**Product**
A pillar-mounted linear handling arm for workbenches. It is moved by hand and carries a powered screwdriver.

**Who needs it and why**
- Public transport workshops overhaul door drives and switchgear at benches. Fitters there hold heavy tools all shift, and the tool kicks when a screw seats.
- The workshops buy by tender and do their own repairs. Wear parts must be standard sizes that several suppliers stock.

**What it must do**
- Carry a tool with its holder of up to 96 N (9.6 kg), and keep it upright. The lightest is 2 kg; each arm is ordered for its tool.
- Take tool reactions of 60 Nm about the vertical, and 35 Nm about each horizontal axis.
- Lift: 500 mm.
- Reach: 300 mm of travel in and out, to at least 530 mm from the pillar's axis.
- Swivel all round, without a stop.
- Move with 20 N or less at the tool.
- Cushioned ends of travel at 0.5 m/s. Users can shorten lift and reach with ordinary keys.
- Anything hung overhead stays held if its first fastening fails.

**Limits**
- Height above the bench: 1,200 mm.
- Behind the pillar's axis, arm drawn in: 450 mm.
- Foot: 190 x 140 mm.
- Mass without tool: 16 kg.
- No electricity or compressed air for the arm itself.

**Fits to**
- Bench: four M8 threads on 140 x 95 mm.
- Tool holder: one M10 screw, with holes of 12 and 10 mm lying 25 and 50 mm straight above it.

**Use**
- Indoors, with dust and oil mist.
- 800 cycles a day, 250 days a year.

**Making**
- 300 a year, in a small metalworking shop.
- No moulds or dies made for this product alone.

The designer's answer:

**What the tool does to the pillar**

I start with the weight at full reach. I aim for a tool face 591 mm from the pillar, so the payload gives 96 N x 0.591 m = 57 Nm. The sliding part of the arm, about 2.6 kg, adds 25.5 N x 0.264 m = 7 Nm.

The 60 Nm about the vertical is different, because a free swivel can't resist a torque. The bit in the screw becomes one support and the pillar the other. The side force is largest with the arm drawn in: 60 / 0.272 = 220 N. With the carriage raised, this acts about 0.67 m above the base and bends the pillar with 147 Nm. That is its worst case.

A 25 mm column sees 147,000 / 1,534 = 96 MPa there. Stiffness settles the diameter. At full reach about 60 Nm bends the 564 mm of column between the base and the carriage's lower bearing, which turns it by 8.4 mrad and drops the tool 5 mm. A 20 mm column would drop it 12 mm. I take 25 mm induction-hardened shafting, 1,013 mm long. It stands 23 mm deep in a milled aluminium base, drawn down by an M8 screw from below and locked by an M10 set screw on a flat.

**Floating the weight**

Carriage and sliding frame weigh about 4 kg, so 13.6 kg must float. A counterweight would add those 13.6 kg to 10.6 kg of arm, which makes 24 kg against a limit of 16. A gas spring whose force rises 20 % over its stroke would be 13 N out at both ends even when set at mid-stroke, which uses up most of the 20 N allowed. A bought spring balancer weighs 3.5 kg, and its tapered drum should hold the pull within about 3 %, an estimate still to be tested. Three sizes cover the tools: 6 to 8 kg for tools of 2 to 4 kg, 8 to 10 kg for 4 to 6 kg, and 10 to 14 kg up to 9.6 kg.

If the balancer were fixed to the column, its rope would wind round the column as the arm swivels. So it hangs in a head that turns on the column's top. The rope drops 46 mm behind the axis to the lower clamp of the carriage, and its slant alone draws the head round. A positive drive would need a second member beside the column. The price is that the head trails in a fast swing, most with the carriage lowered.

**One sleeve for lift and swivel**

The rope's offset adds 133 N x 0.046 m = 6 Nm, so the carriage tilts with 70 Nm. With bearings 164 mm apart, each takes about 420 N. Plain bushes would drag with 2 x 420 x 0.15 = 126 N, so I use two sealed ball bushings, 25 x 35 x 40. In the swivel their balls slip, which costs 2 x 420 x 0.1 x 0.0125 / 0.59 = 1.8 N at the tool. A bush made for both motions is 40 mm across and leaves no wall in a 40 mm sleeve. I accept the slipping and treat the bushings as wear parts.

The upper bushing lies 6 mm below the upper clamp, so the clamp's pinch doesn't reach it. Press-fitted steel stop rings take the buffers' blows on the sleeve's ends.

**Keeping the tool from rolling**

One round shaft would let the tool roll. A profile rail would stop it, but needs a machined beam behind it. I use two 16 mm hardened shafts, one above the other at 110 mm, tied by an end plate at each end. They run in two aluminium tubes beside the column, each with two 16 x 24 x 30 ball bushings 166.5 mm apart. At full reach the payload loads each front bushing with about 175 N and bends the shafts by up to 2 mm. Shafts of 12 mm would bend three times as much.

Two milled clamps join sleeve and tubes, each with two slit bores at right angles. At 300 a year, sawn bar, drawn tube and shafting suit them better than a casting, which would need its own tooling. The price is many screws and bores. Seats are masked from the anodising.

**The head**

All that hangs weighs on the lower of two 6805 bearings: 137 N of rope pull, 34 N of balancer and 13 N of head, about 185 N. Its inner ring stands on a collar, and the collar on a snap ring in a ground groove. The collar's recess keeps the snap ring from opening. The upper bearing floats on the column. A screwed washer 1 mm above it keeps the head from lifting off. The column's top is placed to ±0.3 mm, and the groove and the tube's two shoulders to ±0.1 mm each, so at least 0.4 mm stays open, less what the collar's own height varies.

The hood is one 2 mm steel blank with three bends, welded through its open back to two ribs and a roof. The ribs are welded to the bearing tube 20 mm or more from its seats. A 4 mm wire loop links the balancer to an eye on that tube. The eye yields at 24 mm² x 235 MPa = 5.6 kN or less, before the rope breaks.

**Putting it together, and taking it apart**

The sliding frame is the carriage's fixture: its reamed end plates hold both tubes parallel while the sleeve goes down through the clamps to its rim. Sleeve and clamp bores are to be degreased first and wetted with activator, because retaining compound cures poorly on anodised aluminium alone. The compound is then spread in the bores, and the screws are tightened before it cures. The price is that sleeve and clamps are later replaced together. The carriage is lowered over the column, then come buffer, snap ring, collar, head, washer and cap. The balancer is pushed in from behind and pinned, and the rope is fixed last. For new bushings the spring is slackened first and the order reversed, with the balancer left pinned in the head; the bushings come out once the stop rings are drawn. Apart from the tether, the rope is the arm's only line.

**Check against the brief**

- Payload 96 N: met. Column bushings carry 420 N of 1,370 N static, shaft bushings about 175 N of 625 N. If the tool's centre lies 100 mm ahead of the tool face, these rise to about 480 and 205 N. The paired shafts keep the tool upright; at full reach it leans half a degree with the column, and a little more as the shafts bend.
- 60 Nm about the vertical: met with the side force at the lower shaft's height, with 96 MPa in the column, whose core yields above 300 MPa, and at most about 280 N on a rear shaft bushing. The socket's edges see 6 x 147,000 / (25 x 23²) = 67 MPa, against 240 MPa for the aluminium; whether the foot works loose under 200,000 kicks a year is to be tested. A long tool takes that force lower down and adds roll, which is to be tested.
- 35 Nm in pitch: met. With the payload it puts (70 + 35) / 0.164 = 640 N on each column bushing and about 280 N on each front shaft bushing.
- 35 Nm in roll: missed. At full reach the shafts take 35 / 0.11 = 318 N each, 356 mm ahead of the front bushings. The end plate keeps their ends square and takes about half the moment. The other 57 Nm puts 340 N on each rear bushing and 660 N on each front one, over the 625 N static rating. It also twists each clamp on the sleeve with about 120 Nm, where the screws surely give only 60. Drawn in, the bushings hold with about 355 N, but each clamp still sees 318 x 0.247 - 6 = 73 Nm, which is also over 60. So both clamps must be bonded to the sleeve as well. Each joint has about 5,400 mm² at a radius of 20 mm, and 120 Nm asks 120,000 / (20 x 5,400) = 1.1 MPa of a retaining compound that is sold for 10 MPa or more. The front shaft bushings still need a higher static rating or a wider spacing. That has to be worked out, and the tubes may grow.
- Lift: met, 515 mm between buffers for the 500 asked.
- Reach: met, 319 mm of travel for 300, with the tool face 272 to 591 mm from the axis, for 530.
- Swivel: no stop, met. The trailing head has to be tested; wide swings are made with the carriage raised.
- Tools of 2 to 9.6 kg: the three balancers cover them at today's weight, but with the heaviest tool the largest has only 14 - 13.6 = 0.4 kg to spare. Carriage and frame must be weighed again with the catch, the lock and any larger tubes; if these add more, a stronger balancer is needed.
- Hand force of 20 N: to be tested, because of the seals' drag.
- Cushioned, adjustable ends: rubber rings at all four ends, three of them on setting collars; the lift's top end is fixed. Adjustment is met. The blows, and a moved collar's grip on hardened steel, are to be tested.
- Second hold overhead: fitted for the balancer, and its catch is to be tested. If the snap ring fails, only the collar's two M6 set screws hold the head; their grip has to be worked out and tested. Missed for the carriage, which drops to its lower stop if the rope breaks. It needs a catch that grips the column as soon as the rope goes slack, and a longer column if that would leave less than 500 mm of lift.
- Height 1,047 of 1,200 mm, rear 383 of 450 mm, foot 165 x 120 of 190 x 140 mm: met. Mass about 14.1 of 16 kg: met as drawn, but the catch, the lock and any longer column, larger tubes or balancer must share the 1.9 kg left.
- Bench and holder interfaces: met, with four M8 clearance holes on 140 x 95 mm, and an M10 thread with holes of 12 and 10 mm lying 25 and 50 mm above it.
- No power: met.
- Dust and oil mist: the bushings are sealed, and a cap covers the upper head bearing; to be tested.
- Duty: the lift runs about 200 km a year. The column bushings are good for (2,100 / 420)³ x 50 = 6,250 km of sliding. The shaft bushings run about 120 km a year, and their life is still to be worked out from their dynamic rating. Wear from swivelling, and the life of the balancer's spring and rope, are to be tested.
- Standard wear parts: met for bushings, bearings and rubber rings; still to be checked for the balancer's spring and rope.
- 300 a year without special moulds or dies: met.

One more danger remains. The lift has no lock, and without a tool the balancer pulls up with 137 - 39 = 98 N. Tools must be changed at the top stop. If one is taken off lower down, the carriage shoots up, so the lift needs a hand lock that holds it to the column at any height.

The bond, the catch, the lock and the remedy for the front shaft bushings aren't in the model that follows yet. Before release they must be in it and tested: the catch by cutting the rope under full load, the lock for its grip on the hardened column, and the arm with 35 Nm of roll, drawn in and at full reach.

design.py (build123d, millimetres) builds the pieces and their assembly, and ends with product, the parts list, where each made piece names the folder of its shop programs. Its other words: bodies: what moves as one, the first standing still; joins: how the copies of a body hold; joints: a tree, each at 0 in the pose drawn; flexible: thin and springy; stops: copies that meet at the end of a range; couples: gears, screws, belts and cables; springs: their two ends; cables: drawn only; order: each copy with the way it comes from, and how far; show: about six seconds of the product at work; stands: false if it is held, hung or bolted down; mounted: what a wall, door or bench holds; in_place: wound, tied or threaded where it sits; carries: the load of its use; yearly: how many are made in a year; spec: the ratings, loads, sizes and flows of such a product; drives: what moves each axis; tools: tool points with their payload; tolerances: datums, sizes and fits that matter, by piece. Part 1 of 2:

FILE: design.py
"""Pillar-mounted linear handling arm: swivel, lift and extension, moved by hand and carried by a spring balancer."""
import math

from build123d import *


# Metric threads: pitch, tap drill, clearance drill
PITCH = {4: 0.7, 5: 0.8, 6: 1, 8: 1.25, 10: 1.5}
TAP_DRILL = {4: 3.3, 5: 4.2, 6: 5, 8: 6.8, 10: 8.5}
CLEARANCE = {4: 4.5, 5: 5.5, 6: 6.6, 8: 9}
RUN_OUT = 3  # pitches of drilled hole under a blind thread
POINT_ANGLE = 140
LEAD_IN = 0.5
EDGE = 0.5
SLIP = 0.02  # bores that take h6 shafting as it is sold
TUBE_PLAY = 0.1  # clamp bores that take anodised precision tube, which is drawn to +-0.05
COLLAR_PLAY = 0.05
BEARING_PRESS = 0.02  # N7 seats
BUSHING_PRESS = 0.01  # K7 seats, from which drawn cups take their running clearance in light metal
SLIT = 2

# Base plate
BASE_L, BASE_W, BASE_H = 165, 120, 30
BASE_FRONT = 35
BASE_MID = BASE_FRONT - BASE_L / 2
BASE_CORNER_R, BASE_TOP_R, BASE_EDGE = 2, 1.5, 1
BENCH_PITCH = (140, 95)  # four ISO 4762 M8 screws hold it to the bench
BENCH_SCREW, BENCH_CBORE_D, BENCH_CBORE_DEPTH = 8, 15, 9
OPTION_X, OPTION_THREAD, OPTION_DEPTH = -82, 5, 12  # for an accessory
LOCK_THREAD, LOCK_Z, LOCK_MOUTH = 10, 15, 12
LOCK_SCREW_L = 20
SOCKET_FLOOR = 7
FOOT_THREAD, FOOT_HEAD_D, FOOT_SINK_D, FOOT_DEPTH = 8, 17.9, 18.4, 16  # ISO 10642 M8 draws the column into its socket

# Column: like the guide shafts, shafting that is sold induction hardened to 60 HRC and ground to h6
COLUMN_D, COLUMN_L = 25, 1013
COLUMN_TOP = SOCKET_FLOOR + COLUMN_L
FLAT_DEPTH, FLAT_L = 1, 14  # under the locking screw
TOP_THREAD, TOP_DEPTH = 6, 14

# Setting collars to DIN 705 A (bore, outside, width, set screw) and the cords of their rubber buffers
COLUMN_SET_L, SMALL_SET_L = 8, 6
COLUMN_COLLAR, COLUMN_CORD = (COLUMN_D, 40, 16, 8), 6
SHAFT_D = 16
SHAFT_COLLAR, SHAFT_CORD = (SHAFT_D, 28, 12, 6), 4
BUFFER_STRETCH = 1  # the rings are this much under their shaft, and grip it

# Compact ball bushings KH2540 and KH1630 (bore, outside, length)
COLUMN_BUSHING, SHAFT_BUSHING = (COLUMN_D, 35, 40), (SHAFT_D, 24, 30)
SEAT_LIMITS = {COLUMN_BUSHING: (-0.018, 0.007), SHAFT_BUSHING: (-0.015, 0.006)}  # K7
BUSHING_PLAY, SEAL_RECESS, SEAL_LIP = 0.04, 0.8, 1
CLAMP_CLEAR = 6  # no bushing lies nearer than this to a cross clamp, so the pinch does not reach it
ENTRY_PLAY, ENTRY_CONE = 0.2, 1  # the bore in front of a seat, through which its bushing slides

# Stop rings take the buffers' blows: a flange on the tube's end, and a spigot that ends short of the bushing
STOP_FLANGE, STOP_SPIGOT, STOP_GAP, STOP_PRESS = 1.5, 4, 1, 0.05
SHAFT_ROOM = 1  # their bores over the shaft

# Carriage
SLEEVE_D, SLEEVE_L, SLEEVE_TOP = 40, 260, 829
SLEEVE_BORE = 30
SLEEVE_RIM = 1.5  # the upper stop ring stands out by this, and lands on the upper clamp
TUBE_D, TUBE_FRONT = 28, 230
TUBE_BORE = 22
ARM_Y, SHAFT_PITCH = -35, 110
CLAMP_W, JAW = 45, 11
CLAMP_LIP = 3.5  # behind the bearing tube: its shoulder, and the face that the rear buffer strikes
TUBE_BEVEL, SLEEVE_BEVEL = 10, 12
CLAMP_NEAR, CLAMP_FAR = ARM_Y - TUBE_D / 2 - JAW, SLEEVE_D / 2 + JAW
PINCH_THREAD, PINCH_CBORE_D = 5, 9
JAW_SCREW_OFF, JAW_SCREW_PITCH, JAW_SEAT, JAW_THREAD_END = 5, 24, 7.5, 10.5  # pinch screws from below and behind
TUBE_SCREW_Y, SLEEVE_SCREW_Y = ARM_Y - TUBE_D / 2 - JAW_SCREW_OFF, SLEEVE_D / 2 + JAW_SCREW_OFF
UPPER_Z = SLEEVE_TOP - CLAMP_W / 2
LOWER_Z = UPPER_Z - SHAFT_PITCH
SLEEVE_BOTTOM, TUBE_REAR = SLEEVE_TOP - SLEEVE_L, CLAMP_LIP - CLAMP_W / 2
TUBE_L = TUBE_FRONT - TUBE_REAR

# How far each bushing is sunk, at the lower or rear end and at the upper or front end
SLEEVE_ENTRIES = (STOP_SPIGOT + STOP_GAP, CLAMP_W + CLAMP_CLEAR)  # 164 between centres: 420 N each at full load and reach, of 1370 N static
TUBE_ENTRIES = (CLAMP_W - CLAMP_LIP + CLAMP_CLEAR, STOP_SPIGOT + STOP_GAP)  # 166 between centres: 180 N each, of 625 N static

# Rope anchor under the lower clamp
ROPE_X, ROPE_D = -46, 2.5
ANCHOR_T, ANCHOR_THREAD, ANCHOR_DEPTH = 4, 5, 10
ANCHOR_SCREWS = [(-16, -21.5), (16, -21.5)]
ANCHOR_OUTLINE = [(-54, 7), (-54, -7), (-22, -32), (17, -32), (22.5, -26), (22.5, -12), (-8, -12), (-8, 18), (-30, 18)]
ANCHOR_GAP, ANCHOR_CORNER_R = 0.5, 2
ANCHOR_Z = LOWER_Z - CLAMP_W / 2 - ANCHOR_T

# Swaged stud terminal at the rope's end
TERMINAL_D, TERMINAL_L, TERMINAL_TAPER = 5.5, 31, 3
TERMINAL_THREAD, TERMINAL_STUD, TERMINAL_AF, TERMINAL_HEX = 5, 20, 7, 4
TERMINAL_Z = 680

# Sliding frame
SHAFT_L = 655
TOOL_THREAD, TOOL_DEPTH = 10, 22  # in the lower shaft's front end
END_W, END_L = 25, 145
END_SCREW_Z, END_CBORE_DEPTH = SHAFT_PITCH / 2 + 12, 5.5
TOOL_HOLES = [(-30, 12), (-5, 10)]  # height and diameter, for the tool holder
SIDE_Z, SIDE_THREAD = 25, 5  # for an accessory
FRAME_FRONT = TUBE_FRONT + STOP_FLANGE + SHAFT_CORD + SHAFT_COLLAR[2] + END_W
FRAME_REAR = FRAME_FRONT - SHAFT_L
FRAME_Z = LOWER_Z + SHAFT_PITCH / 2

# Strokes from buffer to buffer; 500 and 300 are rated, and the collars shorten them
LIFT = SLEEVE_BOTTOM - STOP_FLANGE - (BASE_H + COLUMN_COLLAR[2] + COLUMN_CORD)
EXTENSION = -CLAMP_W / 2 - (FRAME_REAR + END_W + SHAFT_COLLAR[2] + SHAFT_CORD)

# Head bearings 6805 (bore, outside, width): the lower carries the weight, the upper floats on the column
HEAD_BEARING = (COLUMN_D, 37, 7)
HEAD_SEAT_D = HEAD_BEARING[1] - BEARING_PRESS
INNER_RING_D, OUTER_RING_BORE = 28.8, 29.4
ABUTMENT_D = 28.5
SUPPORT_D, SUPPORT_H, SUPPORT_STEP, SUPPORT_THREAD = 38, 16, 2, 6
SUPPORT_SCREW_Z = (SUPPORT_H - SUPPORT_STEP) / 2
SUPPORT_SCREW_ANGLES = (150, 210)
SUPPORT_Z = SLEEVE_TOP + STOP_FLANGE + COLUMN_CORD
HEAD_TUBE_D, HEAD_TUBE_BORE, HEAD_TUBE_TOP = 40, 34, 1029
HEAD_TUBE_Z = SUPPORT_Z + SUPPORT_H
HEAD_TUBE_L = HEAD_TUBE_TOP - HEAD_TUBE_Z
HEAD_FLOAT = 1  # between the upper inner ring and the top washer
SAWN_PLACE, SHOULDER_PLACE = 0.3, 0.1  # plus or minus, of the column's top and of the shoulders that set that gap
UPPER_BEARING_Z = COLUMN_TOP - HEAD_FLOAT - HEAD_BEARING[2]
UPPER_SEAT_DEPTH = HEAD_TUBE_TOP - UPPER_BEARING_Z

# All that hangs, 185 N, rests on a snap ring WR25 (groove, outside, thickness); the support collar's recess keeps it from opening
SNAP_RING, SNAP_GAP, SNAP_GROOVE_W = (24, 27, 1.2), 2, 1.3
SNAP_RECESS_D, SNAP_RECESS_DEPTH = 27.2, 2
SNAP_Z = SUPPORT_Z + SNAP_RECESS_DEPTH - SNAP_RING[2]

# Top washer and the cap round it
TOP_WASHER_D, TOP_WASHER_H = 25, 19
TOP_WASHER_FLANGE = 3
SPRING_WASHER = (6.1, 9.9, 1.6)  # DIN 7980 M6
CAP_D, CAP_H, CAP_R, CAP_BORE = 39.5, 6, 5, 26
CAP_SPIGOT, CAP_SPIGOT_D = 5, 36.9
CAP_RING, CAP_GROOVE_D, CAP_GROOVE_W = (34, 1.5), 34.6, 2  # an O-ring, squeezed 20 %, holds the cap

# Hood: heights from its lower edge
HOOD_Z, HOOD_H, HOOD_W, HOOD_T = 838, 192, 65, 2
HOOD_BEND_R, HOOD_BEND = HEAD_TUBE_D / 2, 45
HOOD_REAR, EAR_ROOT, EAR_SHOULDER, EAR_POINT = -60, 146, -76, (-132, 180)
HOOD_CORNER_R, EAR_ROOT_R, EAR_TIP_R, EAR_SHOULDER_R = 3, 10, 7, 40
PIN_X, PIN_Z, PIN_D, PIN_PLAY = -77, 1016, 10, 0.3
PIN_WASHER = (6.4, 17, 3)  # DIN 7349 M6
LUG_W = 12

# The pin's shoulder clamps the balancer's lug and the spacer to the near ear; its shank floats in the far ear
SHANK_D, PIN_THREAD, PIN_DEPTH, PIN_EDGE = 13, 6, 12, 0.3
PIN_SHORT, PIN_PROUD = 0.5, 1  # its ends, from the near and the far ear's outer face
PIN_L, SHANK_L = HOOD_W - PIN_SHORT + PIN_PROUD, (HOOD_W - LUG_W) / 2 + PIN_PROUD
SPACER_L = (HOOD_W - LUG_W) / 2 - HOOD_T

# Roof
PLATE_T = 3  # also the ribs and the safety eye
ROOF_Z, ROOF_REAR, ROOF_HORN = 1023, -96, 4
ROOF_GAP = 0.2  # round the head tube, to which it is not welded
SLOT_W, SLOT_END, SLOT_R = 14, -62, 3
ROOF_HOLE_X, ROOF_HOLE_PITCH, ROOF_BOLT = -65, 38, 4  # for an accessory, bolted through

# Two ribs join the hood's walls to the back of the head tube, 20 mm or more from its bearing seats
RIB_ZS, RIB_ENDS = (880, 965), (-30, -11)

# Safety eye and tether
EYE_Z, EYE_H, EYE_L, EYE_HOLE_X, EYE_HOLE_D = 995, 14, 17, 9, 6
TETHER_D, TETHER_L, FERRULE_D, FERRULE_L = 4, 52, 8, 14  # stronger than the eye, which yields in a fall; slack enough to be crimped with the balancer held behind the hood

# Spring balancer, a bought unit; its own z is the spindle, toward the adjuster.
# It is ordered to suit the tool. Carriage and frame weigh 4 kg, so the 6 to 8 kg unit floats a tool and holder of 2 to 4 kg,
# the 8 to 10 kg unit 4 to 6 kg, and the 10 to 14 kg unit, which is fitted here, 6 kg to the rated 9.6 kg.
# Tools are changed with the carriage parked at its top stop, where the spring has no travel left.
BALANCER_X, BALANCER_Z, BALANCER_D, BALANCER_W = -117, 926, 180, 54
CASE_WALL, COVER_T, COVER_EDGE_R = 3.5, 5, 2
PANEL_AT, PANEL_SIZE, PANEL_R, PANEL_DEPTH = (17, -53), (36, 34), 2, 0.5  # sunk field for the rating plate
CASE_R, CASE_HALF = BALANCER_D / 2, BALANCER_W / 2
CASE_SEAM = CASE_HALF - COVER_T
CASE_BOLT_R, CASE_BOLT_ANGLE, CASE_BOSS_D, CASE_BOSS_L = 93, 196, 9, 12
CASE_THREAD, CASE_SCREW_L, CASE_SCREW_HEAD = 4, 14, (7.6, 2.2)
LUG_AT, LUG_R = (PIN_X - BALANCER_X, PIN_Z - BALANCER_Z), 11.5
LUG_RIB_ANGLE = 96  # where the rib behind the lug runs out into the rim
SAFETY_LUG_AT, SAFETY_LUG_R, SAFETY_LUG_W = (68, EYE_Z - BALANCER_Z), 7, 6
HUB_D, HUB_H, HUB_EDGE = 36, 20, 1
HUB_FOOT = (42, 5)  # diameter and height
HUB_CAP_STEPS = [(29, 4), (17, 10)]  # diameter, and height over the hub
HUB_CAP_SPIGOT = 2.5
CAP_HOLE_D, CAP_HOLE_Z, CAP_HOLE_ANGLE = 3, 7, 125
WORM_ANGLE, WORM_OFF, WHEEL_Z = 56, 16, CASE_HALF + 13
WORM_BOSS_D, WORM_BOSS_ENDS, WORM_STEM_D, WORM_STEM_END, WORM_KEY = 13, (-16, 24), 5.5, 64, 3
WORM_NECK_D, WORM_NECK_END = 7.5, 44
WORM_MODULE, WORM_TURNS, WORM_BORE, WHEEL_TEETH, WHEEL_W, WHEEL_ROOM_D, WHEEL_FLATS = 1, 4, 10.4, 24, 8, 27, 10
WORM_FLOOR, WORM_COLLAR_L, WORM_BUSH_Z = -12.5, 4, 7  # the spring presses the worm's collar onto the floor of its blind bore
WORM_LEAD, WORM_R = math.pi * WORM_MODULE, WORM_OFF - WORM_MODULE * WHEEL_TEETH / 2
SPINDLE_D, ARBOR_D, DRUM_BEARING = 12, 18, (12, 24, 6)

# Each turn adds 0.92 Nm to the strip's torque and 7.5 mm to the drum's radius: the pull stays within 3 % over the lift, at 1500 MPa at most.
DRUM_R, DRUM_TAPER, DRUM_TURNS, GROOVE_PITCH, GROOVE_R = ROPE_X - BALANCER_X, 7.5, 1.5, 8, 1.5
DRUM_LAND = 0.4  # turns of cone beyond each end of the rope
DRUM_MEAN_R = (DRUM_R + math.sqrt(DRUM_R ** 2 + DRUM_TAPER * LIFT / math.pi)) / 2  # over the turns that the lift pays out
DRUM_ENDS, DRUM_WEB, DRUM_HUB_D, SPRING_ROOM_R = (-22, 17), 3, 32, 65
DRUM_BEARING_Z = (DRUM_ENDS[0], CASE_SEAM - 1 - DRUM_BEARING[2])
STRIP_T, STRIP_W, SPRING_TURNS, HOOK_L = 1.2, 30, 26, 2
SPRING_Z = (sum(DRUM_BEARING_Z) + DRUM_BEARING[2] - STRIP_W) / 2
NOSE_ENDS, NOSE_SIZE, GUIDE_T, GUIDE_SLOT = (-70, -25), (22, 36), 6, (5, 26)  # the rope's way out
NOSE_X, NOSE_Z = DRUM_R + 2, -6

UP = (Align.CENTER, Align.CENTER, Align.MIN)
DOWN = (Align.CENTER, Align.CENTER, Align.MAX)
FLIP = Rot(180, 0, 0)


def point_depth(d):
    return d / 2 / math.tan(math.radians(POINT_ANGLE / 2))


def drilled_depth(thread, depth):
    return depth + RUN_OUT * PITCH[thread]


def half_section(points):
    """The face that a turned shape is revolved from, through (radius, z) points."""
    with BuildSketch(Plane.XZ) as section:
        with BuildLine():
            Polyline(*points, close=True)
        make_face()
    return section.sketch


def tapped_hole(thread, depth):
    """A blind thread down from z = 0, with its countersink, run-out and drill point."""
    r, core, floor = thread / 2, TAP_DRILL[thread] / 2, drilled_depth(thread, depth)
    with BuildPart() as hole:
        revolve(half_section([(0, 0), (r + LEAD_IN, 0), (r, -LEAD_IN), (r, -depth), (core, -depth), (core, -floor), (0, -floor - point_depth(2 * core))]), Axis.Z)
    return hole.part


def pinch_hole():
    """Counterbore, clearance hole and blind thread across a clamp's slit, which lies at z = 0."""
    with BuildPart() as hole:
        add(tapped_hole(PINCH_THREAD, JAW_THREAD_END))
        Cylinder(CLEARANCE[PINCH_THREAD] / 2, JAW_SEAT, align=UP)
        with Locations((0, 0, JAW_SEAT)):
            Cylinder(PINCH_CBORE_D / 2, CLAMP_W / 2 - JAW_SEAT, align=UP)
    return hole.part


def rims(part, radius, axis=Axis.Z):
    """The circular edges of one radius, in order along an axis."""
    return part.edges().filter_by(GeomType.CIRCLE).filter_by(lambda e: abs(e.radius - radius) < 1e-4).sort_by(axis)


def ring(bore, outside, width):
    with BuildPart() as part:
        Cylinder(outside / 2, width, align=UP)
        Hole(bore / 2)
    return part.part


# Stand

def make_base_plate():
    with BuildPart() as base:
        with BuildSketch():
            with Locations((BASE_MID, 0)):
                RectangleRounded(BASE_L, BASE_W, BASE_CORNER_R)
        extrude(amount=BASE_H)
        fillet(base.edges().group_by(Axis.Z)[-1], BASE_TOP_R)
        chamfer(base.edges().group_by(Axis.Z)[0], BASE_EDGE)
        with Locations((BASE_MID, 0, BASE_H)):
            with GridLocations(*BENCH_PITCH, 2, 2):
                CounterBoreHole(CLEARANCE[BENCH_SCREW] / 2, BENCH_CBORE_D / 2, BENCH_CBORE_DEPTH)
        with Locations((0, 0, BASE_H)):
            CounterSinkHole((COLUMN_D + SLIP) / 2, (COLUMN_D + SLIP) / 2 + LEAD_IN, BASE_H - SOCKET_FLOOR, 90)
        with Locations(Plane.XY.rotated((180, 0, 0))):
            CounterSinkHole(CLEARANCE[FOOT_THREAD] / 2, FOOT_SINK_D / 2, SOCKET_FLOOR, 90)
        with Locations(Plane((BASE_FRONT, 0, LOCK_Z), z_dir=(1, 0, 0))):
            CounterSinkHole(LOCK_THREAD / 2, LOCK_MOUTH / 2, BASE_FRONT, 90)
        with Locations((OPTION_X, 0, BASE_H)):
            add(tapped_hole(OPTION_THREAD, OPTION_DEPTH), mode=Mode.SUBTRACT)
    return base.part


def shafting(d, length):
    with BuildPart() as shaft:
        Cylinder(d / 2, length, align=UP)
        chamfer(shaft.edges().filter_by(GeomType.CIRCLE), LEAD_IN)
    return shaft.part


def make_column():
    with BuildPart() as column:
        add(shafting(COLUMN_D, COLUMN_L))
        with Locations((COLUMN_D / 2 - FLAT_DEPTH, 0, 0)):
            Box(FLAT_DEPTH, COLUMN_D, FLAT_L, align=(Align.MIN, Align.CENTER, Align.MIN), mode=Mode.SUBTRACT)
        add(tapped_hole(FOOT_THREAD, FOOT_DEPTH), rotation=(180, 0, 0), mode=Mode.SUBTRACT)
        with Locations((0, 0, COLUMN_L)):
            add(tapped_hole(TOP_THREAD, TOP_DEPTH), mode=Mode.SUBTRACT)
        with Locations((0, 0, SNAP_Z - SOCKET_FLOOR)):
            add(ring(SNAP_RING[0], SNAP_RING[1], SNAP_GROOVE_W), mode=Mode.SUBTRACT)
    return column.part


def make_support_collar():
    """Stands on the snap ring; its set screws only take the top buffer's upward blows."""
    with BuildPart() as collar:
        Cylinder(SUPPORT_D / 2, SUPPORT_H - SUPPORT_STEP, align=UP)
        Cylinder(ABUTMENT_D / 2, SUPPORT_H, align=UP)  # bears on the inner ring only
        Hole((COLUMN_D + COLLAR_PLAY) / 2)
        Cylinder(SNAP_RECESS_D / 2, SNAP_RECESS_DEPTH, align=UP, mode=Mode.SUBTRACT)
        chamfer(rims(collar, SUPPORT_D / 2) + rims(collar, SNAP_RECESS_D / 2)[:1], LEAD_IN)
        for angle in SUPPORT_SCREW_ANGLES:
            with Locations(radial(angle, SUPPORT_D / 2, SUPPORT_SCREW_Z)):
                Hole(SUPPORT_THREAD / 2, SUPPORT_D / 2)
    return collar.part


def make_top_washer():
    with BuildPart() as washer:
        Cylinder(ABUTMENT_D / 2, TOP_WASHER_FLANGE, align=UP)
        Cylinder(TOP_WASHER_D / 2, TOP_WASHER_H, align=UP)
        chamfer(rims(washer, TOP_WASHER_D / 2)[-1], EDGE)
        Hole(CLEARANCE[TOP_THREAD] / 2)
    return washer.part


# Carriage

def seat_outline(d, width, entry=0):
    """(radius, z) of a shouldered seat down from z = 0, sunk behind a wider entry bore if it has one."""
    mouth = (d + ENTRY_PLAY) / 2 if entry else d / 2
    cone = [(mouth, ENTRY_CONE - entry), (d / 2, -entry)] if entry else []
    return [(mouth + LEAD_IN, 0), (mouth, -LEAD_IN), *cone, (d / 2, -entry - width)]


def seated_tube(d, bore, length, lower_seat, upper_seat):
    """A tube with a shouldered seat in each end."""
    with BuildPart() as tube:
        add(ring(bore, d, length))
        chamfer(rims(tube, d / 2), EDGE)
        for seat, end in ((lower_seat, FLIP), (upper_seat, Pos(0, 0, length))):
            revolve(end * half_section([(0, 0), *seat, (0, seat[-1][1])]), Axis.Z, mode=Mode.SUBTRACT)
    return tube.part


def bushing_seats(bushing, entries):
    _, outside, length = bushing
    return [seat_outline(outside - BUSHING_PRESS, length, entry) for entry in entries]


def make_sleeve():
    return seated_tube(SLEEVE_D, SLEEVE_BORE, SLEEVE_L, *bushing_seats(COLUMN_BUSHING, SLEEVE_ENTRIES))


def make_bearing_tube():
    return seated_tube(TUBE_D, TUBE_BORE, TUBE_L, *bushing_seats(SHAFT_BUSHING, TUBE_ENTRIES))


def stop_ring_sizes(bushing, flange):
    """Bore, spigot and flange of the stop ring in front of a bushing."""
    return bushing[0] + SHAFT_ROOM, bushing[1] - BUSHING_PRESS + ENTRY_PLAY + STOP_PRESS, flange


UPPER_STOP = stop_ring_sizes(COLUMN_BUSHING, SLEEVE_D + 2 * SLEEVE_RIM)
LOWER_STOP = stop_ring_sizes(COLUMN_BUSHING, SLEEVE_D - 2 * EDGE)
TUBE_STOP = stop_ring_sizes(SHAFT_BUSHING, TUBE_D - 2 * EDGE)


def stop_ring(bore, spigot, flange):
    with BuildPart() as stop:
        Cylinder(flange / 2, STOP_FLANGE, align=UP)
        Cylinder(spigot / 2, STOP_SPIGOT, align=DOWN)
        Hole(bore / 2)
        chamfer(rims(stop, spigot / 2)[:1] + rims(stop, bore / 2)[-1:] + rims(stop, flange / 2)[-1:], LEAD_IN)
    return stop.part


def make_upper_stop_ring():
    return stop_ring(*UPPER_STOP)


def make_lower_stop_ring():
    return stop_ring(*LOWER_STOP)


def make_tube_stop_ring():
    return stop_ring(*TUBE_STOP)


def clamp_plan():
    with BuildSketch() as plan:
        with Locations((0, CLAMP_FAR)):
            Rectangle(CLAMP_W, CLAMP_FAR - CLAMP_NEAR, align=(Align.CENTER, Align.MAX))
        chamfer(plan.vertices().group_by(Axis.Y)[-1], SLEEVE_BEVEL)
    return plan.sketch


def make_cross_clamp():
    h = CLAMP_W / 2
    with BuildPart() as clamp:
        extrude(clamp_plan(), h, both=True)
        Hole((SLEEVE_D + TUBE_PLAY) / 2)
        chamfer(clamp.edges().group_by(Axis.Z)[0] + clamp.edges().group_by(Axis.Z)[-1], EDGE)
        with BuildSketch(Plane.YZ):
            with Locations((CLAMP_NEAR, h), (CLAMP_NEAR, -h)):
                RegularPolygon(TUBE_BEVEL, 4)
        extrude(amount=h, both=True, mode=Mode.SUBTRACT)
        with Locations(Plane((h, ARM_Y, 0), z_dir=(1, 0, 0))):
            CounterSinkHole((TUBE_D + TUBE_PLAY) / 2, (TUBE_D + TUBE_PLAY) / 2 + LEAD_IN, CLAMP_W - CLAMP_LIP, 90)
        with Locations(Plane((-h, ARM_Y, 0), z_dir=(-1, 0, 0))):
            CounterSinkHole((SHAFT_D + SHAFT_ROOM) / 2, (SHAFT_D + SHAFT_ROOM) / 2 + LEAD_IN, CLAMP_W, 90)
        for side in (-1, 1):
            with Locations(Plane((side * JAW_SCREW_PITCH / 2, TUBE_SCREW_Y, 0), z_dir=(0, 0, -1)), Plane((0, SLEEVE_SCREW_Y, side * JAW_SCREW_PITCH / 2), z_dir=(-1, 0, 0))):
                add(pinch_hole(), mode=Mode.SUBTRACT)
        with Locations(*(Plane((x, y, -h), z_dir=(0, 0, -1)) for x, y in ANCHOR_SCREWS)):
            add(tapped_hole(ANCHOR_THREAD, ANCHOR_DEPTH), mode=Mode.SUBTRACT)
        with Locations((0, ARM_Y, 0)):
            Box(CLAMP_W, TUBE_D + JAW, SLIT, align=(Align.CENTER, Align.MAX, Align.CENTER), mode=Mode.SUBTRACT)
        Box(SLIT, SLEEVE_D, CLAMP_W, align=(Align.CENTER, Align.MIN, Align.CENTER), mode=Mode.SUBTRACT)
    return clamp.part


def make_rope_anchor():
    with BuildPart() as anchor:
        with BuildSketch() as outline:
            Polygon(*ANCHOR_OUTLINE, align=None)
            Circle(SLEEVE_D / 2 + ANCHOR_GAP, mode=Mode.SUBTRACT)
            fillet(outline.vertices(), ANCHOR_CORNER_R)
            with Locations((ROPE_X, 0), *ANCHOR_SCREWS):
                Circle(CLEARANCE[ANCHOR_THREAD] / 2, mode=Mode.SUBTRACT)
        extrude(amount=ANCHOR_T)
    return anchor.part


# Sliding frame

def make_upper_shaft():
    return shafting(SHAFT_D, SHAFT_L)


def make_lower_shaft():
    with BuildPart() as shaft:
        add(shafting(SHAFT_D, SHAFT_L))
        with Locations((0, 0, SHAFT_L)):
            add(tapped_hole(TOOL_THREAD, TOOL_DEPTH), mode=Mode.SUBTRACT)
    return shaft.part


def make_end_plate():
    with BuildPart() as plate:
        with BuildSketch(Plane.YZ):
            Rectangle(END_W, END_L)
            with GridLocations(0, SHAFT_PITCH, 1, 2):
                Circle((SHAFT_D + SLIP) / 2, mode=Mode.SUBTRACT)
            for z, d in TOOL_HOLES:
                with Locations((0, z)):
                    Circle(d / 2, mode=Mode.SUBTRACT)
        extrude(amount=END_W / 2, both=True)
        chamfer(plate.faces().sort_by(Axis.X)[0].edges() + plate.faces().sort_by(Axis.X)[-1].edges(), EDGE)
        with Locations(Plane.XZ.offset(END_W / 2)):
            with GridLocations(0, 2 * END_SCREW_Z, 1, 2):
                Hole(PINCH_THREAD / 2)
                CounterBoreHole(CLEARANCE[PINCH_THREAD] / 2, PINCH_CBORE_D / 2, END_CBORE_DEPTH, END_W / 2)
            with Locations((0, SIDE_Z)):
                Hole(SIDE_THREAD / 2)
        with Locations((0, 0, END_L / 2), (0, 0, -END_L / 2)):
            Box(END_W, SLIT, END_L - SHAFT_PITCH, mode=Mode.SUBTRACT)
    return plate.part


# Head

def head_seats():
    return [seat_outline(HEAD_SEAT_D, depth) for depth in (HEAD_BEARING[2], UPPER_SEAT_DEPTH)]


def make_head_tube():
    return seated_tube(HEAD_TUBE_D, HEAD_TUBE_BORE, HEAD_TUBE_L, *head_seats())


def make_head_rib():
    with BuildPart() as rib:
        with BuildSketch():
            with Locations((sum(RIB_ENDS) / 2, 0)):
                Rectangle(RIB_ENDS[1] - RIB_ENDS[0], HOOD_W - 2 * HOOD_T)
            Circle(HEAD_TUBE_D / 2, mode=Mode.SUBTRACT)
        extrude(amount=PLATE_T)
    return rib.part


def hood_plan(inset, rear):
    """The hood's plan, inset from its outer face: two walls, two flats, and a nose round the column."""
    r, half = HOOD_BEND_R + HOOD_T - inset, HOOD_W / 2 - inset
    nose = r / math.sin(math.radians(HOOD_BEND))
    knee = nose - half / math.tan(math.radians(HOOD_BEND))
    with BuildSketch() as plan:
        Polygon((rear, half), (rear, -half), (knee, -half), (nose, 0), (knee, half), align=None)
        fillet(plan.vertices().filter_by(lambda v: v.X > rear + 1), r)
    return plan.sketch


def hood_side(front, pin_d):
    """The hood's outline seen from the side, (x, z), from an ear with its hole to x = front."""
    corners = [((HOOD_REAR, 0), HOOD_CORNER_R), ((HOOD_REAR, EAR_ROOT), EAR_ROOT_R), (EAR_POINT, EAR_TIP_R), ((EAR_SHOULDER, HOOD_H), EAR_SHOULDER_R)]
    with BuildSketch() as side:
        Polygon((front, 0), (front, HOOD_H), *(at for at, _ in reversed(corners)), align=None)
        for at, radius in corners:
            fillet(side.vertices().sort_by_distance((*at, 0))[0], radius)
        with Locations((PIN_X, PIN_Z - HOOD_Z)):
            Circle((pin_d + PIN_PLAY) / 2, mode=Mode.SUBTRACT)
    return side.sketch


def make_hood():
    with BuildPart() as hood:
        extrude(hood_plan(0, EAR_POINT[0]), HOOD_H)
        extrude(hood_plan(HOOD_T, EAR_POINT[0]), HOOD_H, mode=Mode.SUBTRACT)
        extrude(Plane.XZ * hood_side(HOOD_W, PIN_D), HOOD_W, both=True, mode=Mode.INTERSECT)
        with Locations(Plane((PIN_X, HOOD_W / 2, PIN_Z - HOOD_Z), z_dir=(0, 1, 0))):
            Hole((SHANK_D + PIN_PLAY) / 2, HOOD_T)
    return hood.part


def make_roof():
    with BuildPart() as roof:
        with BuildSketch():
            add(hood_plan(HOOD_T, ROOF_REAR))
            Circle(HEAD_TUBE_D / 2 + ROOF_GAP, mode=Mode.SUBTRACT)
            with Locations((ROOF_HORN, 0)):
                Rectangle(HOOD_W, HOOD_W, align=(Align.MIN, Align.CENTER), mode=Mode.SUBTRACT)  # the horns end blunt
            with Locations((SLOT_END, 0)):
                RectangleRounded(HOOD_W, SLOT_W, SLOT_R, align=(Align.MAX, Align.CENTER), mode=Mode.SUBTRACT)
        extrude(amount=PLATE_T)
        with Locations((ROOF_HOLE_X, 0, PLATE_T)):
            with GridLocations(0, ROOF_HOLE_PITCH, 1, 2):
                Hole(CLEARANCE[ROOF_BOLT] / 2)
    return roof.part


def make_safety_eye():
    with BuildPart() as eye:
        with BuildSketch() as outline:
            Rectangle(EYE_L, EYE_H, align=(Align.MAX, Align.CENTER))
            fillet(outline.vertices().group_by(Axis.X)[0], EYE_HOLE_D)
            with Locations((-EYE_HOLE_X, 0)):
                Circle(EYE_HOLE_D / 2, mode=Mode.SUBTRACT)
        extrude(amount=PLATE_T)
    return eye.part


def make_head_cap():
    with BuildPart() as cap:
        Cylinder(CAP_D / 2, CAP_H, align=UP)
        fillet(rims(cap, CAP_D / 2)[-1], CAP_R)
        Cylinder(CAP_SPIGOT_D / 2, CAP_SPIGOT, align=DOWN)
        chamfer(rims(cap, CAP_SPIGOT_D / 2)[0], LEAD_IN)
        with Locations((0, 0, -(CAP_SPIGOT + CAP_GROOVE_W) / 2)):
            add(ring(CAP_GROOVE_D, CAP_D, CAP_GROOVE_W), mode=Mode.SUBTRACT)
        Hole(CAP_BORE / 2)
    return cap.part


def make_suspension_pin():
    with BuildPart() as pin:
        Cylinder(PIN_D / 2, PIN_L, align=UP)
        Cylinder(SHANK_D / 2, SHANK_L, align=UP)
        chamfer(rims(pin, PIN_D / 2)[-1:] + rims(pin, SHANK_D / 2)[:1], PIN_EDGE)
        with Locations((0, 0, PIN_L), Plane.XY.rotated((180, 0, 0))):
            add(tapped_hole(PIN_THREAD, PIN_DEPTH), mode=Mode.SUBTRACT)
    return pin.part


def make_spacer():
    return ring(PIN_D + PIN_PLAY, SHANK_D, SPACER_L)


# Standard parts

SOCKET_KEY = {5: 4, 6: 5}
SET_KEY = {6: 3, 8: 4, 10: 5}


def hex_socket(key, top, depth):
    with BuildPart() as socket:
        with BuildSketch(Plane.XY.offset(top)):
            RegularPolygon(key / 2, 6, major_radius=False)
        extrude(amount=-depth)
    return socket.part


def shank(d, length, tip=0.6):
    with BuildPart() as part:
        Cylinder(d / 2, length, align=DOWN)
        chamfer(rims(part, d / 2)[0], tip)
    return part.part


def make_cap_screw(d, length):
    """ISO 4762."""
    head = {5: 8.5, 6: 10}[d]
    with BuildPart() as screw:
        Cylinder(head / 2, d, align=UP)
        chamfer(rims(screw, head / 2)[-1], d / 12)
        add(shank(d, length))
        add(hex_socket(SOCKET_KEY[d], d, 0.55 * d), mode=Mode.SUBTRACT)
    return screw.part


def make_button_screw(d=6, length=12, head=10.5, height=3.3, crown=4.2, rim=0.5, key=4):
    """ISO 7380."""
    with BuildPart() as screw:
        with BuildSketch(Plane.XZ):
            with BuildLine():
                Polyline((crown / 2, height), (0, height), (0, 0), (head / 2, 0), (head / 2, rim))
                RadiusArc((head / 2, rim), (crown / 2, height), -head / 2)
            make_face()
        revolve(axis=Axis.Z)
        add(shank(d, length))
        add(hex_socket(key, height, key / 2), mode=Mode.SUBTRACT)
    return screw.part


def make_countersunk_screw(d=FOOT_THREAD, length=20, head=FOOT_HEAD_D, key=5):
    """ISO 10642."""
    with BuildPart() as screw:
        Cone(d / 2, head / 2, (head - d) / 2, align=DOWN)
        add(shank(d, length, d / 10))
        add(hex_socket(key, 0, 0.7 * key), mode=Mode.SUBTRACT)
    return screw.part


def make_set_screw(d, length):
    """ISO 4026."""
    with BuildPart() as screw:
        add(shank(d, length))
        add(hex_socket(SET_KEY[d], 0, 0.39 * length), mode=Mode.SUBTRACT)
    return screw.part


def make_nut(d=5, flats=8, height=4.7, collar=0):
    """ISO 4032, or with a collar for its nylon ring ISO 7040."""
    with BuildPart() as nut:
        with BuildSketch():
            RegularPolygon(flats / 2, 6, major_radius=False)
        extrude(amount=height)
        if collar:
            Cylinder(flats / 2 - 0.3, height + collar, align=UP)
        Hole(d / 2)
    return nut.part


def make_setting_collar(bore, outside, width, thread):
    """DIN 705 A, its set screw along +x."""
    with BuildPart() as collar:
        add(ring(bore + COLLAR_PLAY, outside, width))
        chamfer(rims(collar, outside / 2), outside / 40)
        with Locations(radial(0, outside / 2, width / 2)):
            Hole(thread / 2, outside / 2)
    return collar.part


def make_snap_ring():
    with BuildPart() as snap:
        add(ring(*SNAP_RING))
        Box(SNAP_RING[1], SNAP_GAP, SNAP_RING[2], align=(Align.MIN, Align.CENTER, Align.MIN), mode=Mode.SUBTRACT)
    return snap.part


def make_o_ring(bore, cord):
    with BuildPart() as o_ring:
        Torus((bore + cord) / 2, cord / 2)
    return o_ring.part


def make_ball_bushing(bore, outside, length):
    with BuildPart() as bushing:
        add(ring(bore + BUSHING_PLAY, outside, length))
        chamfer(rims(bushing, outside / 2), LEAD_IN)
        with Locations((0, 0, length), Plane.XY.rotated((180, 0, 0))):
            Hole(bore / 2 + SEAL_LIP, SEAL_RECESS)
    return bushing.part


def make_rope_terminal():
    with BuildPart() as terminal:
        Cylinder(TERMINAL_D / 2, TERMINAL_HEX + TERMINAL_L - TERMINAL_TAPER, align=UP)
        with Locations((0, 0, TERMINAL_HEX + TERMINAL_L)):
            Cone(TERMINAL_D / 2, ROPE_D / 2 + 0.4, TERMINAL_TAPER, align=DOWN)
            Hole(ROPE_D / 2, TERMINAL_L - TERMINAL_TAPER)
        with BuildSketch():
            RegularPolygon(TERMINAL_AF / 2, 6, major_radius=False)
        extrude(amount=TERMINAL_HEX)
        add(shank(TERMINAL_THREAD, TERMINAL_STUD))
    return terminal.part


def make_safety_tether(span):
    """A slack wire rope loop closed by a ferrule; its two sides pass through the eyes, span apart along x."""
    with BuildPart() as tether:
        with BuildSketch(mode=Mode.PRIVATE) as loop:
            SlotOverall(TETHER_L, span, rotation=90)
        path = loop.sketch.wire()
        with BuildSketch(Plane(path @ 0, z_dir=path % 0)):
            Circle(TETHER_D / 2)
        sweep(path=path)
        with Locations((0, TETHER_L / 2, 0)):
            Cylinder(FERRULE_D / 2, FERRULE_L, rotation=(0, 90, 0))
    return tether.part


# The spring balancer's parts

WORM_PLACE = Rot(0, 0, WORM_ANGLE) * Pos(0, -WORM_OFF, WHEEL_Z) * Rot(0, 90, 0)


def case_bolts():
    return PolarLocations(CASE_BOLT_R, 3, CASE_BOLT_ANGLE)


def case_lug(at, radius, hole):
    """An eye outside the case, on a foot that widens toward the rim."""
    reach = math.hypot(*at)
    with BuildSketch() as lug:
        with Locations(Rot(0, 0, math.degrees(math.atan2(at[1], at[0])))):
            Polygon((reach, -radius), (reach, radius), (CASE_R - 2 * CASE_WALL, 1.5 * radius), (CASE_R - 2 * CASE_WALL, -1.5 * radius), align=None)
        with Locations(at):
            Circle(radius)
            Circle(hole / 2, mode=Mode.SUBTRACT)
    return lug.sketch


def lug_rib():
    """The ramp from the rim up to the top of the suspension lug."""
    foot, eye = Vector(CASE_R, 0).rotate(Axis.Z, LUG_RIB_ANGLE), Vector(LUG_AT)
    way = (eye - foot).normalized().rotate(Axis.Z, math.degrees(math.asin(LUG_R / (eye - foot).length)))
    with BuildSketch() as rib:
        Polygon(foot, (0, 0), eye, foot + way * way.dot(eye - foot), align=None)
        with Locations(LUG_AT):
            Circle((PIN_D + PIN_PLAY) / 2, mode=Mode.SUBTRACT)
    return rib.sketch


def make_balancer_housing():
    with BuildPart() as housing:
        with BuildSketch(Plane.XY.offset(-CASE_HALF)):
            Circle(CASE_R)
        extrude(amount=CASE_HALF + CASE_SEAM)
        fillet(rims(housing, CASE_R)[0], CASE_WALL)
        with BuildSketch(Plane.XY.offset(CASE_SEAM)):
            with case_bolts():
                Circle(CASE_BOSS_D / 2)
        extrude(amount=-CASE_BOSS_L)
        extrude(case_lug(LUG_AT, LUG_R, PIN_D + PIN_PLAY) + lug_rib(), LUG_W / 2, both=True)
        extrude(case_lug(SAFETY_LUG_AT, SAFETY_LUG_R, EYE_HOLE_D), SAFETY_LUG_W / 2, both=True)
        with Locations((NOSE_X, sum(NOSE_ENDS) / 2, NOSE_Z)):
            Box(NOSE_SIZE[0], NOSE_ENDS[1] - NOSE_ENDS[0], NOSE_SIZE[1])
            Box(NOSE_SIZE[0] - 2 * CASE_WALL, NOSE_ENDS[1] - NOSE_ENDS[0], NOSE_SIZE[1] - 2 * CASE_WALL, mode=Mode.SUBTRACT)
        with Locations((0, 0, CASE_SEAM)):
            Cylinder(CASE_R - CASE_WALL, CASE_SEAM + CASE_HALF - CASE_WALL, align=DOWN, mode=Mode.SUBTRACT)
            with case_bolts():
                Hole(CASE_THREAD / 2, CASE_BOSS_L)
        Hole(SPINDLE_D / 2)
    return housing.part


def make_balancer_guide():
    """The low-friction mouth that the rope runs through."""
    with BuildPart() as guide:
        with BuildSketch(Plane.XZ):
            RectangleRounded(*NOSE_SIZE, CASE_WALL)
            with Locations((DRUM_R - NOSE_X, 0)):
                SlotOverall(GUIDE_SLOT[1], GUIDE_SLOT[0], rotation=90, mode=Mode.SUBTRACT)
        extrude(amount=GUIDE_T)
    return guide.part


def make_balancer_cover():
    with BuildPart() as cover:
        with Locations((0, 0, CASE_SEAM)):
            Cylinder(CASE_R, COVER_T, align=UP)
        fillet(rims(cover, CASE_R)[-1], COVER_EDGE_R)
        with BuildSketch(Plane.XY.offset(CASE_SEAM)):
            with case_bolts():
                Circle(CASE_BOSS_D / 2)
                Circle(CLEARANCE[CASE_THREAD] / 2, mode=Mode.SUBTRACT)
        extrude(amount=COVER_T)
        with BuildSketch(Plane.XY.offset(CASE_HALF)):
            with Locations(PANEL_AT):
                RectangleRounded(*PANEL_SIZE, PANEL_R)
        extrude(amount=-PANEL_DEPTH, mode=Mode.SUBTRACT)
        with Locations((0, 0, CASE_HALF)):
            Cylinder(HUB_FOOT[0] / 2, HUB_FOOT[1], align=UP)
            Cylinder(HUB_D / 2, HUB_H, align=UP)
        chamfer(rims(cover, HUB_D / 2)[-1], HUB_EDGE)
        with Locations(WORM_PLACE * Pos(0, 0, WORM_BOSS_ENDS[1])):
            Cylinder(WORM_BOSS_D / 2, WORM_BOSS_ENDS[1] - WORM_BOSS_ENDS[0], align=DOWN)
            Cylinder(WORM_BORE / 2, WORM_BOSS_ENDS[1] - WORM_FLOOR, align=DOWN, mode=Mode.SUBTRACT)
        with Locations((0, 0, WHEEL_Z - WHEEL_W / 2)):
            Cylinder(WHEEL_ROOM_D / 2, HUB_H, align=UP, mode=Mode.SUBTRACT)
        Hole(SPINDLE_D / 2)
    return cover.part


def make_balancer_cap():
    with BuildPart() as cap:
        Cylinder(WHEEL_ROOM_D / 2, HUB_CAP_SPIGOT, align=DOWN)
        for d, height in HUB_CAP_STEPS:
            Cylinder(d / 2, height, align=UP)
            chamfer(rims(cap, d / 2)[-1], HUB_EDGE)
        with Locations(radial(CAP_HOLE_ANGLE, 0, CAP_HOLE_Z)):
            Cylinder(CAP_HOLE_D / 2, HUB_D, mode=Mode.SUBTRACT)
    return cap.part


def hook_slot(radius, way):
    """The slot for one of the spring's hooks, from a radius inward (-1) or outward (1)."""
    with BuildSketch(Plane.XY.offset(SPRING_Z)) as slot:
        with Locations((radius, -way * STRIP_T / 2)):
            Rectangle(2 * HOOK_L, STRIP_T)
    return slot.sketch


def make_balancer_spindle():
    with BuildPart() as spindle:
        with Locations((0, 0, -CASE_HALF)):
            Cylinder(SPINDLE_D / 2, CASE_HALF + WHEEL_Z - WHEEL_W / 2, align=UP)
        with Locations((0, 0, DRUM_BEARING_Z[0] + DRUM_BEARING[2])):
            Cylinder(ARBOR_D / 2, DRUM_BEARING_Z[1] - DRUM_BEARING_Z[0] - DRUM_BEARING[2], align=UP)
        extrude(Pos(0, 0, WHEEL_Z) * wheel_seat(), WHEEL_W / 2, both=True)
        extrude(hook_slot(ARBOR_D / 2, -1), DRUM_BEARING_Z[1] - SPRING_Z, mode=Mode.SUBTRACT)
    return spindle.part


def wheel_seat():
    with BuildSketch() as seat:
        Circle(SPINDLE_D / 2)
        Rectangle(WHEEL_FLATS, SPINDLE_D + 1, mode=Mode.INTERSECT)
    return seat.sketch


def make_balancer_wheel():
    """Its teeth slant at the worm's lead angle."""
    m = WORM_MODULE
    twist = math.degrees(WHEEL_W * WORM_LEAD / (2 * math.pi * WORM_R) / (m * WHEEL_TEETH / 2))
    with BuildPart() as wheel:
        with BuildSketch(Plane.XY.offset(-WHEEL_W / 2), mode=Mode.PRIVATE) as teeth:
            Circle(m * (WHEEL_TEETH / 2 - 1.25))
            with PolarLocations(m * (WHEEL_TEETH / 2 - 1.5), WHEEL_TEETH, WORM_ANGLE - 90 + 180 / WHEEL_TEETH - twist / 2):
                Trapezoid(2.4 * m, 2.4 * m, 70, rotation=-90, align=(Align.CENTER, Align.MIN))
        add(Solid.extrude_linear_with_rotation(teeth.sketch.face(), (0, 0, -WHEEL_W / 2), (0, 0, WHEEL_W), twist))
        extrude(wheel_seat(), WHEEL_W, both=True, mode=Mode.SUBTRACT)
    return wheel.part


def make_balancer_worm():
    """One right-hand start, which locks itself. A key turns it once to set the pull; in work it stands still."""
    m, flank = WORM_MODULE, math.tan(math.radians(20))
    start = -(WORM_TURNS / 2 + 0.25) * WORM_LEAD
    with BuildPart() as worm:
        with Locations((0, 0, WORM_FLOOR)):
            Cylinder(WORM_STEM_D / 2, WORM_STEM_END - WORM_FLOOR, align=UP)
            Cylinder(WORM_BORE / 2, WORM_COLLAR_L, align=UP)
        tooth = [(WORM_R + rise * m, start + side * (0.45 * WORM_LEAD / 2 - rise * m * flank)) for rise, side in ((-1.5, -1), (1, -1), (1, 1), (-1.5, 1))]
        with BuildLine(mode=Mode.PRIVATE) as helix:
            Helix(WORM_LEAD, WORM_TURNS * WORM_LEAD, WORM_R, center=(0, 0, start))
        sweep(half_section(tooth), helix.line, is_frenet=True)
        add(hex_socket(WORM_KEY, WORM_STEM_END, WORM_KEY), mode=Mode.SUBTRACT)
    return worm.part


def make_balancer_bush():
    """Closes the worm's bore and guides its stem."""
    with BuildPart() as bush:
        with Locations((0, 0, WORM_BUSH_Z)):
            Cylinder(WORM_BORE / 2, WORM_BOSS_ENDS[1] - WORM_BUSH_Z, align=UP)
            Cylinder(WORM_NECK_D / 2, WORM_NECK_END - WORM_BUSH_Z, align=UP)
            Hole(WORM_STEM_D / 2)
    return bush.part


def groove(turns):
    """The point of the drum's spiral groove so many turns on from where the rope leaves it."""
    r, angle = DRUM_R + turns * DRUM_TAPER, 2 * math.pi * turns
    return Vector(r * math.cos(angle), r * math.sin(angle), -turns * GROOVE_PITCH)


def groove_way(turns, step=1e-4):
    return (groove(turns + step) - groove(turns - step)).normalized()


def make_balancer_drum():
    """The rope drum, tapered to even out the spring's torque, which is also the spring's case."""
    back, front = DRUM_ENDS
    seat_r, seat_end = DRUM_BEARING[1] / 2, back + DRUM_BEARING[2]
    small, large = ((DRUM_R + turns * DRUM_TAPER, -turns * GROOVE_PITCH) for turns in (-DRUM_LAND, DRUM_TURNS + DRUM_LAND))
    with BuildPart() as drum:
        revolve(half_section([(seat_r, back), (seat_r, seat_end), (DRUM_HUB_D / 2, seat_end), (DRUM_HUB_D / 2, back + DRUM_WEB), (SPRING_ROOM_R, back + DRUM_WEB),
                              (SPRING_ROOM_R, front), (small[0], front), small, large, (large[0], back)]), Axis.Z)
        extrude(hook_slot(SPRING_ROOM_R, 1), front - SPRING_Z, mode=Mode.SUBTRACT)
        with BuildLine(mode=Mode.PRIVATE) as spiral:
            ends = (-1 / 8, DRUM_TURNS + 1 / 8)
            steps = round(12 * DRUM_TURNS)
            Spline([groove(ends[0] + (ends[1] - ends[0]) * k / steps) for k in range(steps + 1)], tangents=[groove_way(t) for t in ends])
        with BuildSketch(Plane(groove(ends[0]), x_dir=groove_way(ends[0]).cross(Vector(0, 0, -1)), z_dir=groove_way(ends[0]))):
            Circle(GROOVE_R)
        sweep(path=spiral.line, is_frenet=True, mode=Mode.SUBTRACT)
    return drum.part


def make_balancer_drum_lid():
    with BuildPart() as lid:
        with Locations((0, 0, DRUM_ENDS[1])):
            Cylinder(DRUM_R, DRUM_WEB, align=UP)
        with Locations((0, 0, DRUM_BEARING_Z[1])):
            Cylinder(DRUM_HUB_D / 2, DRUM_BEARING[2], align=UP)
        Hole(DRUM_BEARING[1] / 2)
    return lid.part


def make_balancer_spring():
    """A spiral strip in half turns, hooked into the arbor and the drum's wall; paying out winds it tighter."""
    halves = 2 * SPRING_TURNS
    step = (SPRING_ROOM_R - STRIP_T - ARBOR_D / 2) / halves
    with BuildPart() as spring:
        with BuildSketch():
            with BuildLine():
                sides = [[((-1) ** k * (ARBOR_D / 2 + t + k * step), 0) for k in range(halves + 1)] for t in (0, STRIP_T)]
                for side in sides:
                    for k, (a, b) in enumerate(zip(side, side[1:])):
                        TangentArc(a, b, tangent=(0, (-1) ** (k + 1)))
                Line(sides[0][0], sides[1][0])
                Line(sides[0][-1], sides[1][-1])
            make_face()
            for radius, way in ((ARBOR_D / 2, -1), (SPRING_ROOM_R, 1)):
                with Locations((radius + way * (HOOK_L - STRIP_T) / 2, -way * STRIP_T / 2)):
                    Rectangle(HOOK_L + STRIP_T, STRIP_T)
        extrude(amount=STRIP_W)
    return spring.part


# Places

def radial(angle, radius, z):
    """A place on a round piece's outside, its z pointing outward."""
    return Rot(0, 0, angle) * Pos(radius, 0, z) * Rot(0, 90, 0)


def along_arm(x, z):
    return Pos(x, ARM_Y, z) * Rot(0, 90, 0)


def on_pin(y, way=1):
    return Pos(PIN_X, y, PIN_Z) * Rot(90 * way, 0, 0)

BALANCER = Pos(BALANCER_X, 0, BALANCER_Z) * Rot(90, 0, 0)
SHAFT_ZS = (UPPER_Z, LOWER_Z)
END_XS = (FRAME_FRONT - END_W / 2, FRAME_REAR + END_W / 2)
COLLAR_XS = (TUBE_FRONT + STOP_FLANGE + SHAFT_CORD, FRAME_REAR + END_W)
SIDES = (-1, 1)
PIN_WASHER_PLACES = (on_pin(-HOOD_W / 2), on_pin(HOOD_W / 2 + PIN_PROUD, -1))
TETHER_ENDS = (BALANCER_X + SAFETY_LUG_AT[0], -HEAD_TUBE_D / 2 - EYE_HOLE_X)
END_SCREW_PLACES = [Pos(x, ARM_Y - END_W / 2 + END_CBORE_DEPTH, FRAME_Z - side * END_SCREW_Z) * Rot(90, 0, 0) for x in END_XS for side in SIDES]

if __name__ == "__main__":
    cross_clamp, bearing_tube, end_plate = make_cross_clamp(), make_bearing_tube(), make_end_plate()
    column_bushing, shaft_bushing = make_ball_bushing(*COLUMN_BUSHING), make_ball_bushing(*SHAFT_BUSHING)
    column_buffer, shaft_buffer = make_o_ring(COLUMN_D - BUFFER_STRETCH, COLUMN_CORD), make_o_ring(SHAFT_D - BUFFER_STRETCH, SHAFT_CORD)
    shaft_collar, tube_stop_ring, head_rib = make_setting_collar(*SHAFT_COLLAR), make_tube_stop_ring(), make_head_rib()
    pinch_screw, anchor_screw = make_cap_screw(PINCH_THREAD, 16), make_cap_screw(ANCHOR_THREAD, 12)
    set_screw, pin_screw = make_set_screw(SUPPORT_THREAD, SMALL_SET_L), make_button_screw()
    inner_ring, outer_ring = ring(COLUMN_D, INNER_RING_D, HEAD_BEARING[2]), ring(OUTER_RING_BORE, *HEAD_BEARING[1:])
    pin_washer, drum_bearing, case_screw = ring(*PIN_WASHER), ring(DRUM_BEARING[0] + BUSHING_PLAY, *DRUM_BEARING[1:]), make_button_screw(CASE_THREAD, CASE_SCREW_L, *CASE_SCREW_HEAD, crown=3, key=2.5)
    assembly = Compound(children=[
        make_base_plate(),  # Base plate-1
        Pos(0, 0, SOCKET_FLOOR) * make_column(),  # Column-1
        Pos(0, 0, (FOOT_SINK_D - FOOT_HEAD_D) / 2) * FLIP * make_countersunk_screw(),  # Foot screw-1
        radial(0, COLUMN_D / 2 - FLAT_DEPTH + LOCK_SCREW_L, LOCK_Z) * make_set_screw(LOCK_THREAD, LOCK_SCREW_L),  # Locking screw-1
        Pos(0, 0, BASE_H) * Rot(0, 0, -90) * make_setting_collar(*COLUMN_COLLAR),  # Column collar-1
        radial(-90, COLUMN_D / 2 + COLUMN_SET_L, BASE_H + COLUMN_COLLAR[2] / 2) * make_set_screw(COLUMN_COLLAR[3], COLUMN_SET_L),  # Column collar screw-1
        *[Pos(0, 0, z + COLUMN_CORD / 2) * column_buffer for z in (BASE_H + COLUMN_COLLAR[2], SLEEVE_TOP + STOP_FLANGE)],  # Column buffer
        Pos(0, 0, SNAP_Z) * make_snap_ring(),  # Snap ring-1
        Pos(0, 0, SUPPORT_Z) * make_support_collar(),  # Support collar-1
        *[radial(angle, COLUMN_D / 2 + SMALL_SET_L, SUPPORT_Z + SUPPORT_SCREW_Z) * set_screw for angle in SUPPORT_SCREW_ANGLES],  # Support screw
        *[Pos(0, 0, z) * inner_ring for z in (HEAD_TUBE_Z, UPPER_BEARING_Z)],  # Head bearing inner ring
        Pos(0, 0, COLUMN_TOP) * make_top_washer(),  # Top washer-1
        Pos(0, 0, COLUMN_TOP + TOP_WASHER_H) * ring(*SPRING_WASHER),  # Spring washer-1
        Pos(0, 0, COLUMN_TOP + TOP_WASHER_H + SPRING_WASHER[2]) * make_cap_screw(TOP_THREAD, 30),  # Top screw-1

        Pos(0, 0, SLEEVE_BOTTOM) * make_sleeve(),  # Sleeve-1
        *[Pos(0, 0, z) * column_bushing for z in (SLEEVE_BOTTOM + SLEEVE_ENTRIES[0], SLEEVE_TOP - SLEEVE_ENTRIES[1] - COLUMN_BUSHING[2])],  # Column bushing
        Pos(0, 0, SLEEVE_BOTTOM) * FLIP * make_lower_stop_ring(),  # Lower stop ring-1
        Pos(0, 0, SLEEVE_TOP) * make_upper_stop_ring(),  # Upper stop ring-1
        *[Pos(0, 0, z) * cross_clamp for z in SHAFT_ZS],  # Cross clamp
        *[Pos(-JAW_SEAT, SLEEVE_SCREW_Y, z + side * JAW_SCREW_PITCH / 2) * Rot(0, -90, 0) * pinch_screw for z in SHAFT_ZS for side in SIDES],  # Sleeve screw
        *[Pos(side * JAW_SCREW_PITCH / 2, TUBE_SCREW_Y, z - JAW_SEAT) * FLIP * pinch_screw for z in SHAFT_ZS for side in SIDES],  # Tube screw
        *[along_arm(TUBE_REAR, z) * bearing_tube for z in SHAFT_ZS],  # Bearing tube
        *[along_arm(x, z) * shaft_bushing for z in SHAFT_ZS for x in (TUBE_FRONT - TUBE_ENTRIES[1] - SHAFT_BUSHING[2], TUBE_REAR + TUBE_ENTRIES[0])],  # Shaft bushing
        *[along_arm(TUBE_FRONT, z) * tube_stop_ring for z in SHAFT_ZS],  # Tube stop ring
        Pos(0, 0, ANCHOR_Z) * make_rope_anchor(),  # Rope anchor-1
        *[Pos(x, y, ANCHOR_Z) * FLIP * anchor_screw for x, y in ANCHOR_SCREWS],  # Anchor screw
        Pos(ROPE_X, 0, TERMINAL_Z) * make_rope_terminal(),  # Rope terminal-1
        Pos(ROPE_X, 0, ANCHOR_Z + ANCHOR_T) * make_nut(),  # Terminal nut-1
        Pos(ROPE_X, 0, ANCHOR_Z) * FLIP * make_nut(collar=1.5),  # Terminal lock nut-1

        along_arm(FRAME_REAR, UPPER_Z) * make_upper_shaft(),  # Upper shaft-1
        along_arm(FRAME_REAR, LOWER_Z) * make_lower_shaft(),  # Lower shaft-1
        *[Pos(x, ARM_Y, FRAME_Z) * end_plate for x in END_XS],  # End plate
        END_SCREW_PLACES[0] * make_cap_screw(PINCH_THREAD, 30),  # Long end screw-1
        *[place * pinch_screw for place in END_SCREW_PLACES[1:]],  # End screw
        *[along_arm(x, UPPER_Z) * Rot(0, 0, 90) * shaft_collar for x in COLLAR_XS],  # Shaft collar
        *[along_arm(x, UPPER_Z) * radial(90, SHAFT_D / 2 + SMALL_SET_L, SHAFT_COLLAR[2] / 2) * set_screw for x in COLLAR_XS],  # Shaft collar screw
        *[along_arm(x + SHAFT_CORD / 2, UPPER_Z) * shaft_buffer for x in (TUBE_FRONT + STOP_FLANGE, COLLAR_XS[1] + SHAFT_COLLAR[2])],  # Shaft buffer

        Pos(0, 0, HEAD_TUBE_Z) * make_head_tube(),  # Head tube-1
        *[Pos(0, 0, z) * head_rib for z in RIB_ZS],  # Head rib
        Pos(0, 0, HOOD_Z) * make_hood(),  # Hood-1
        Pos(0, 0, ROOF_Z) * make_roof(),  # Roof-1
        Pos(-HEAD_TUBE_D / 2, PLATE_T / 2, EYE_Z) * Rot(90, 0, 0) * make_safety_eye(),  # Safety eye-1
        *[Pos(0, 0, z) * outer_ring for z in (HEAD_TUBE_Z, UPPER_BEARING_Z)],  # Head bearing outer ring
        Pos(0, 0, HEAD_TUBE_TOP) * make_head_cap(),  # Head cap-1
        Pos(0, 0, HEAD_TUBE_TOP - CAP_SPIGOT / 2) * make_o_ring((CAP_GROOVE_D + HEAD_SEAT_D) / 2 - CAP_RING[1], CAP_RING[1]),  # Cap ring-1
        on_pin(HOOD_W / 2 + PIN_PROUD) * make_suspension_pin(),  # Suspension pin-1
        on_pin(-LUG_W / 2) * make_spacer(),  # Spacer-1
        *[place * pin_washer for place in PIN_WASHER_PLACES],  # Pin washer
        *[place * Pos(0, 0, PIN_WASHER[2]) * pin_screw for place in PIN_WASHER_PLACES],  # Pin screw
        Pos(sum(TETHER_ENDS) / 2, 0, EYE_Z) * make_safety_tether(TETHER_ENDS[1] - TETHER_ENDS[0]),  # Safety tether-1

        BALANCER * make_balancer_housing(),  # Balancer housing-1
        BALANCER * make_balancer_cover(),  # Balancer cover-1
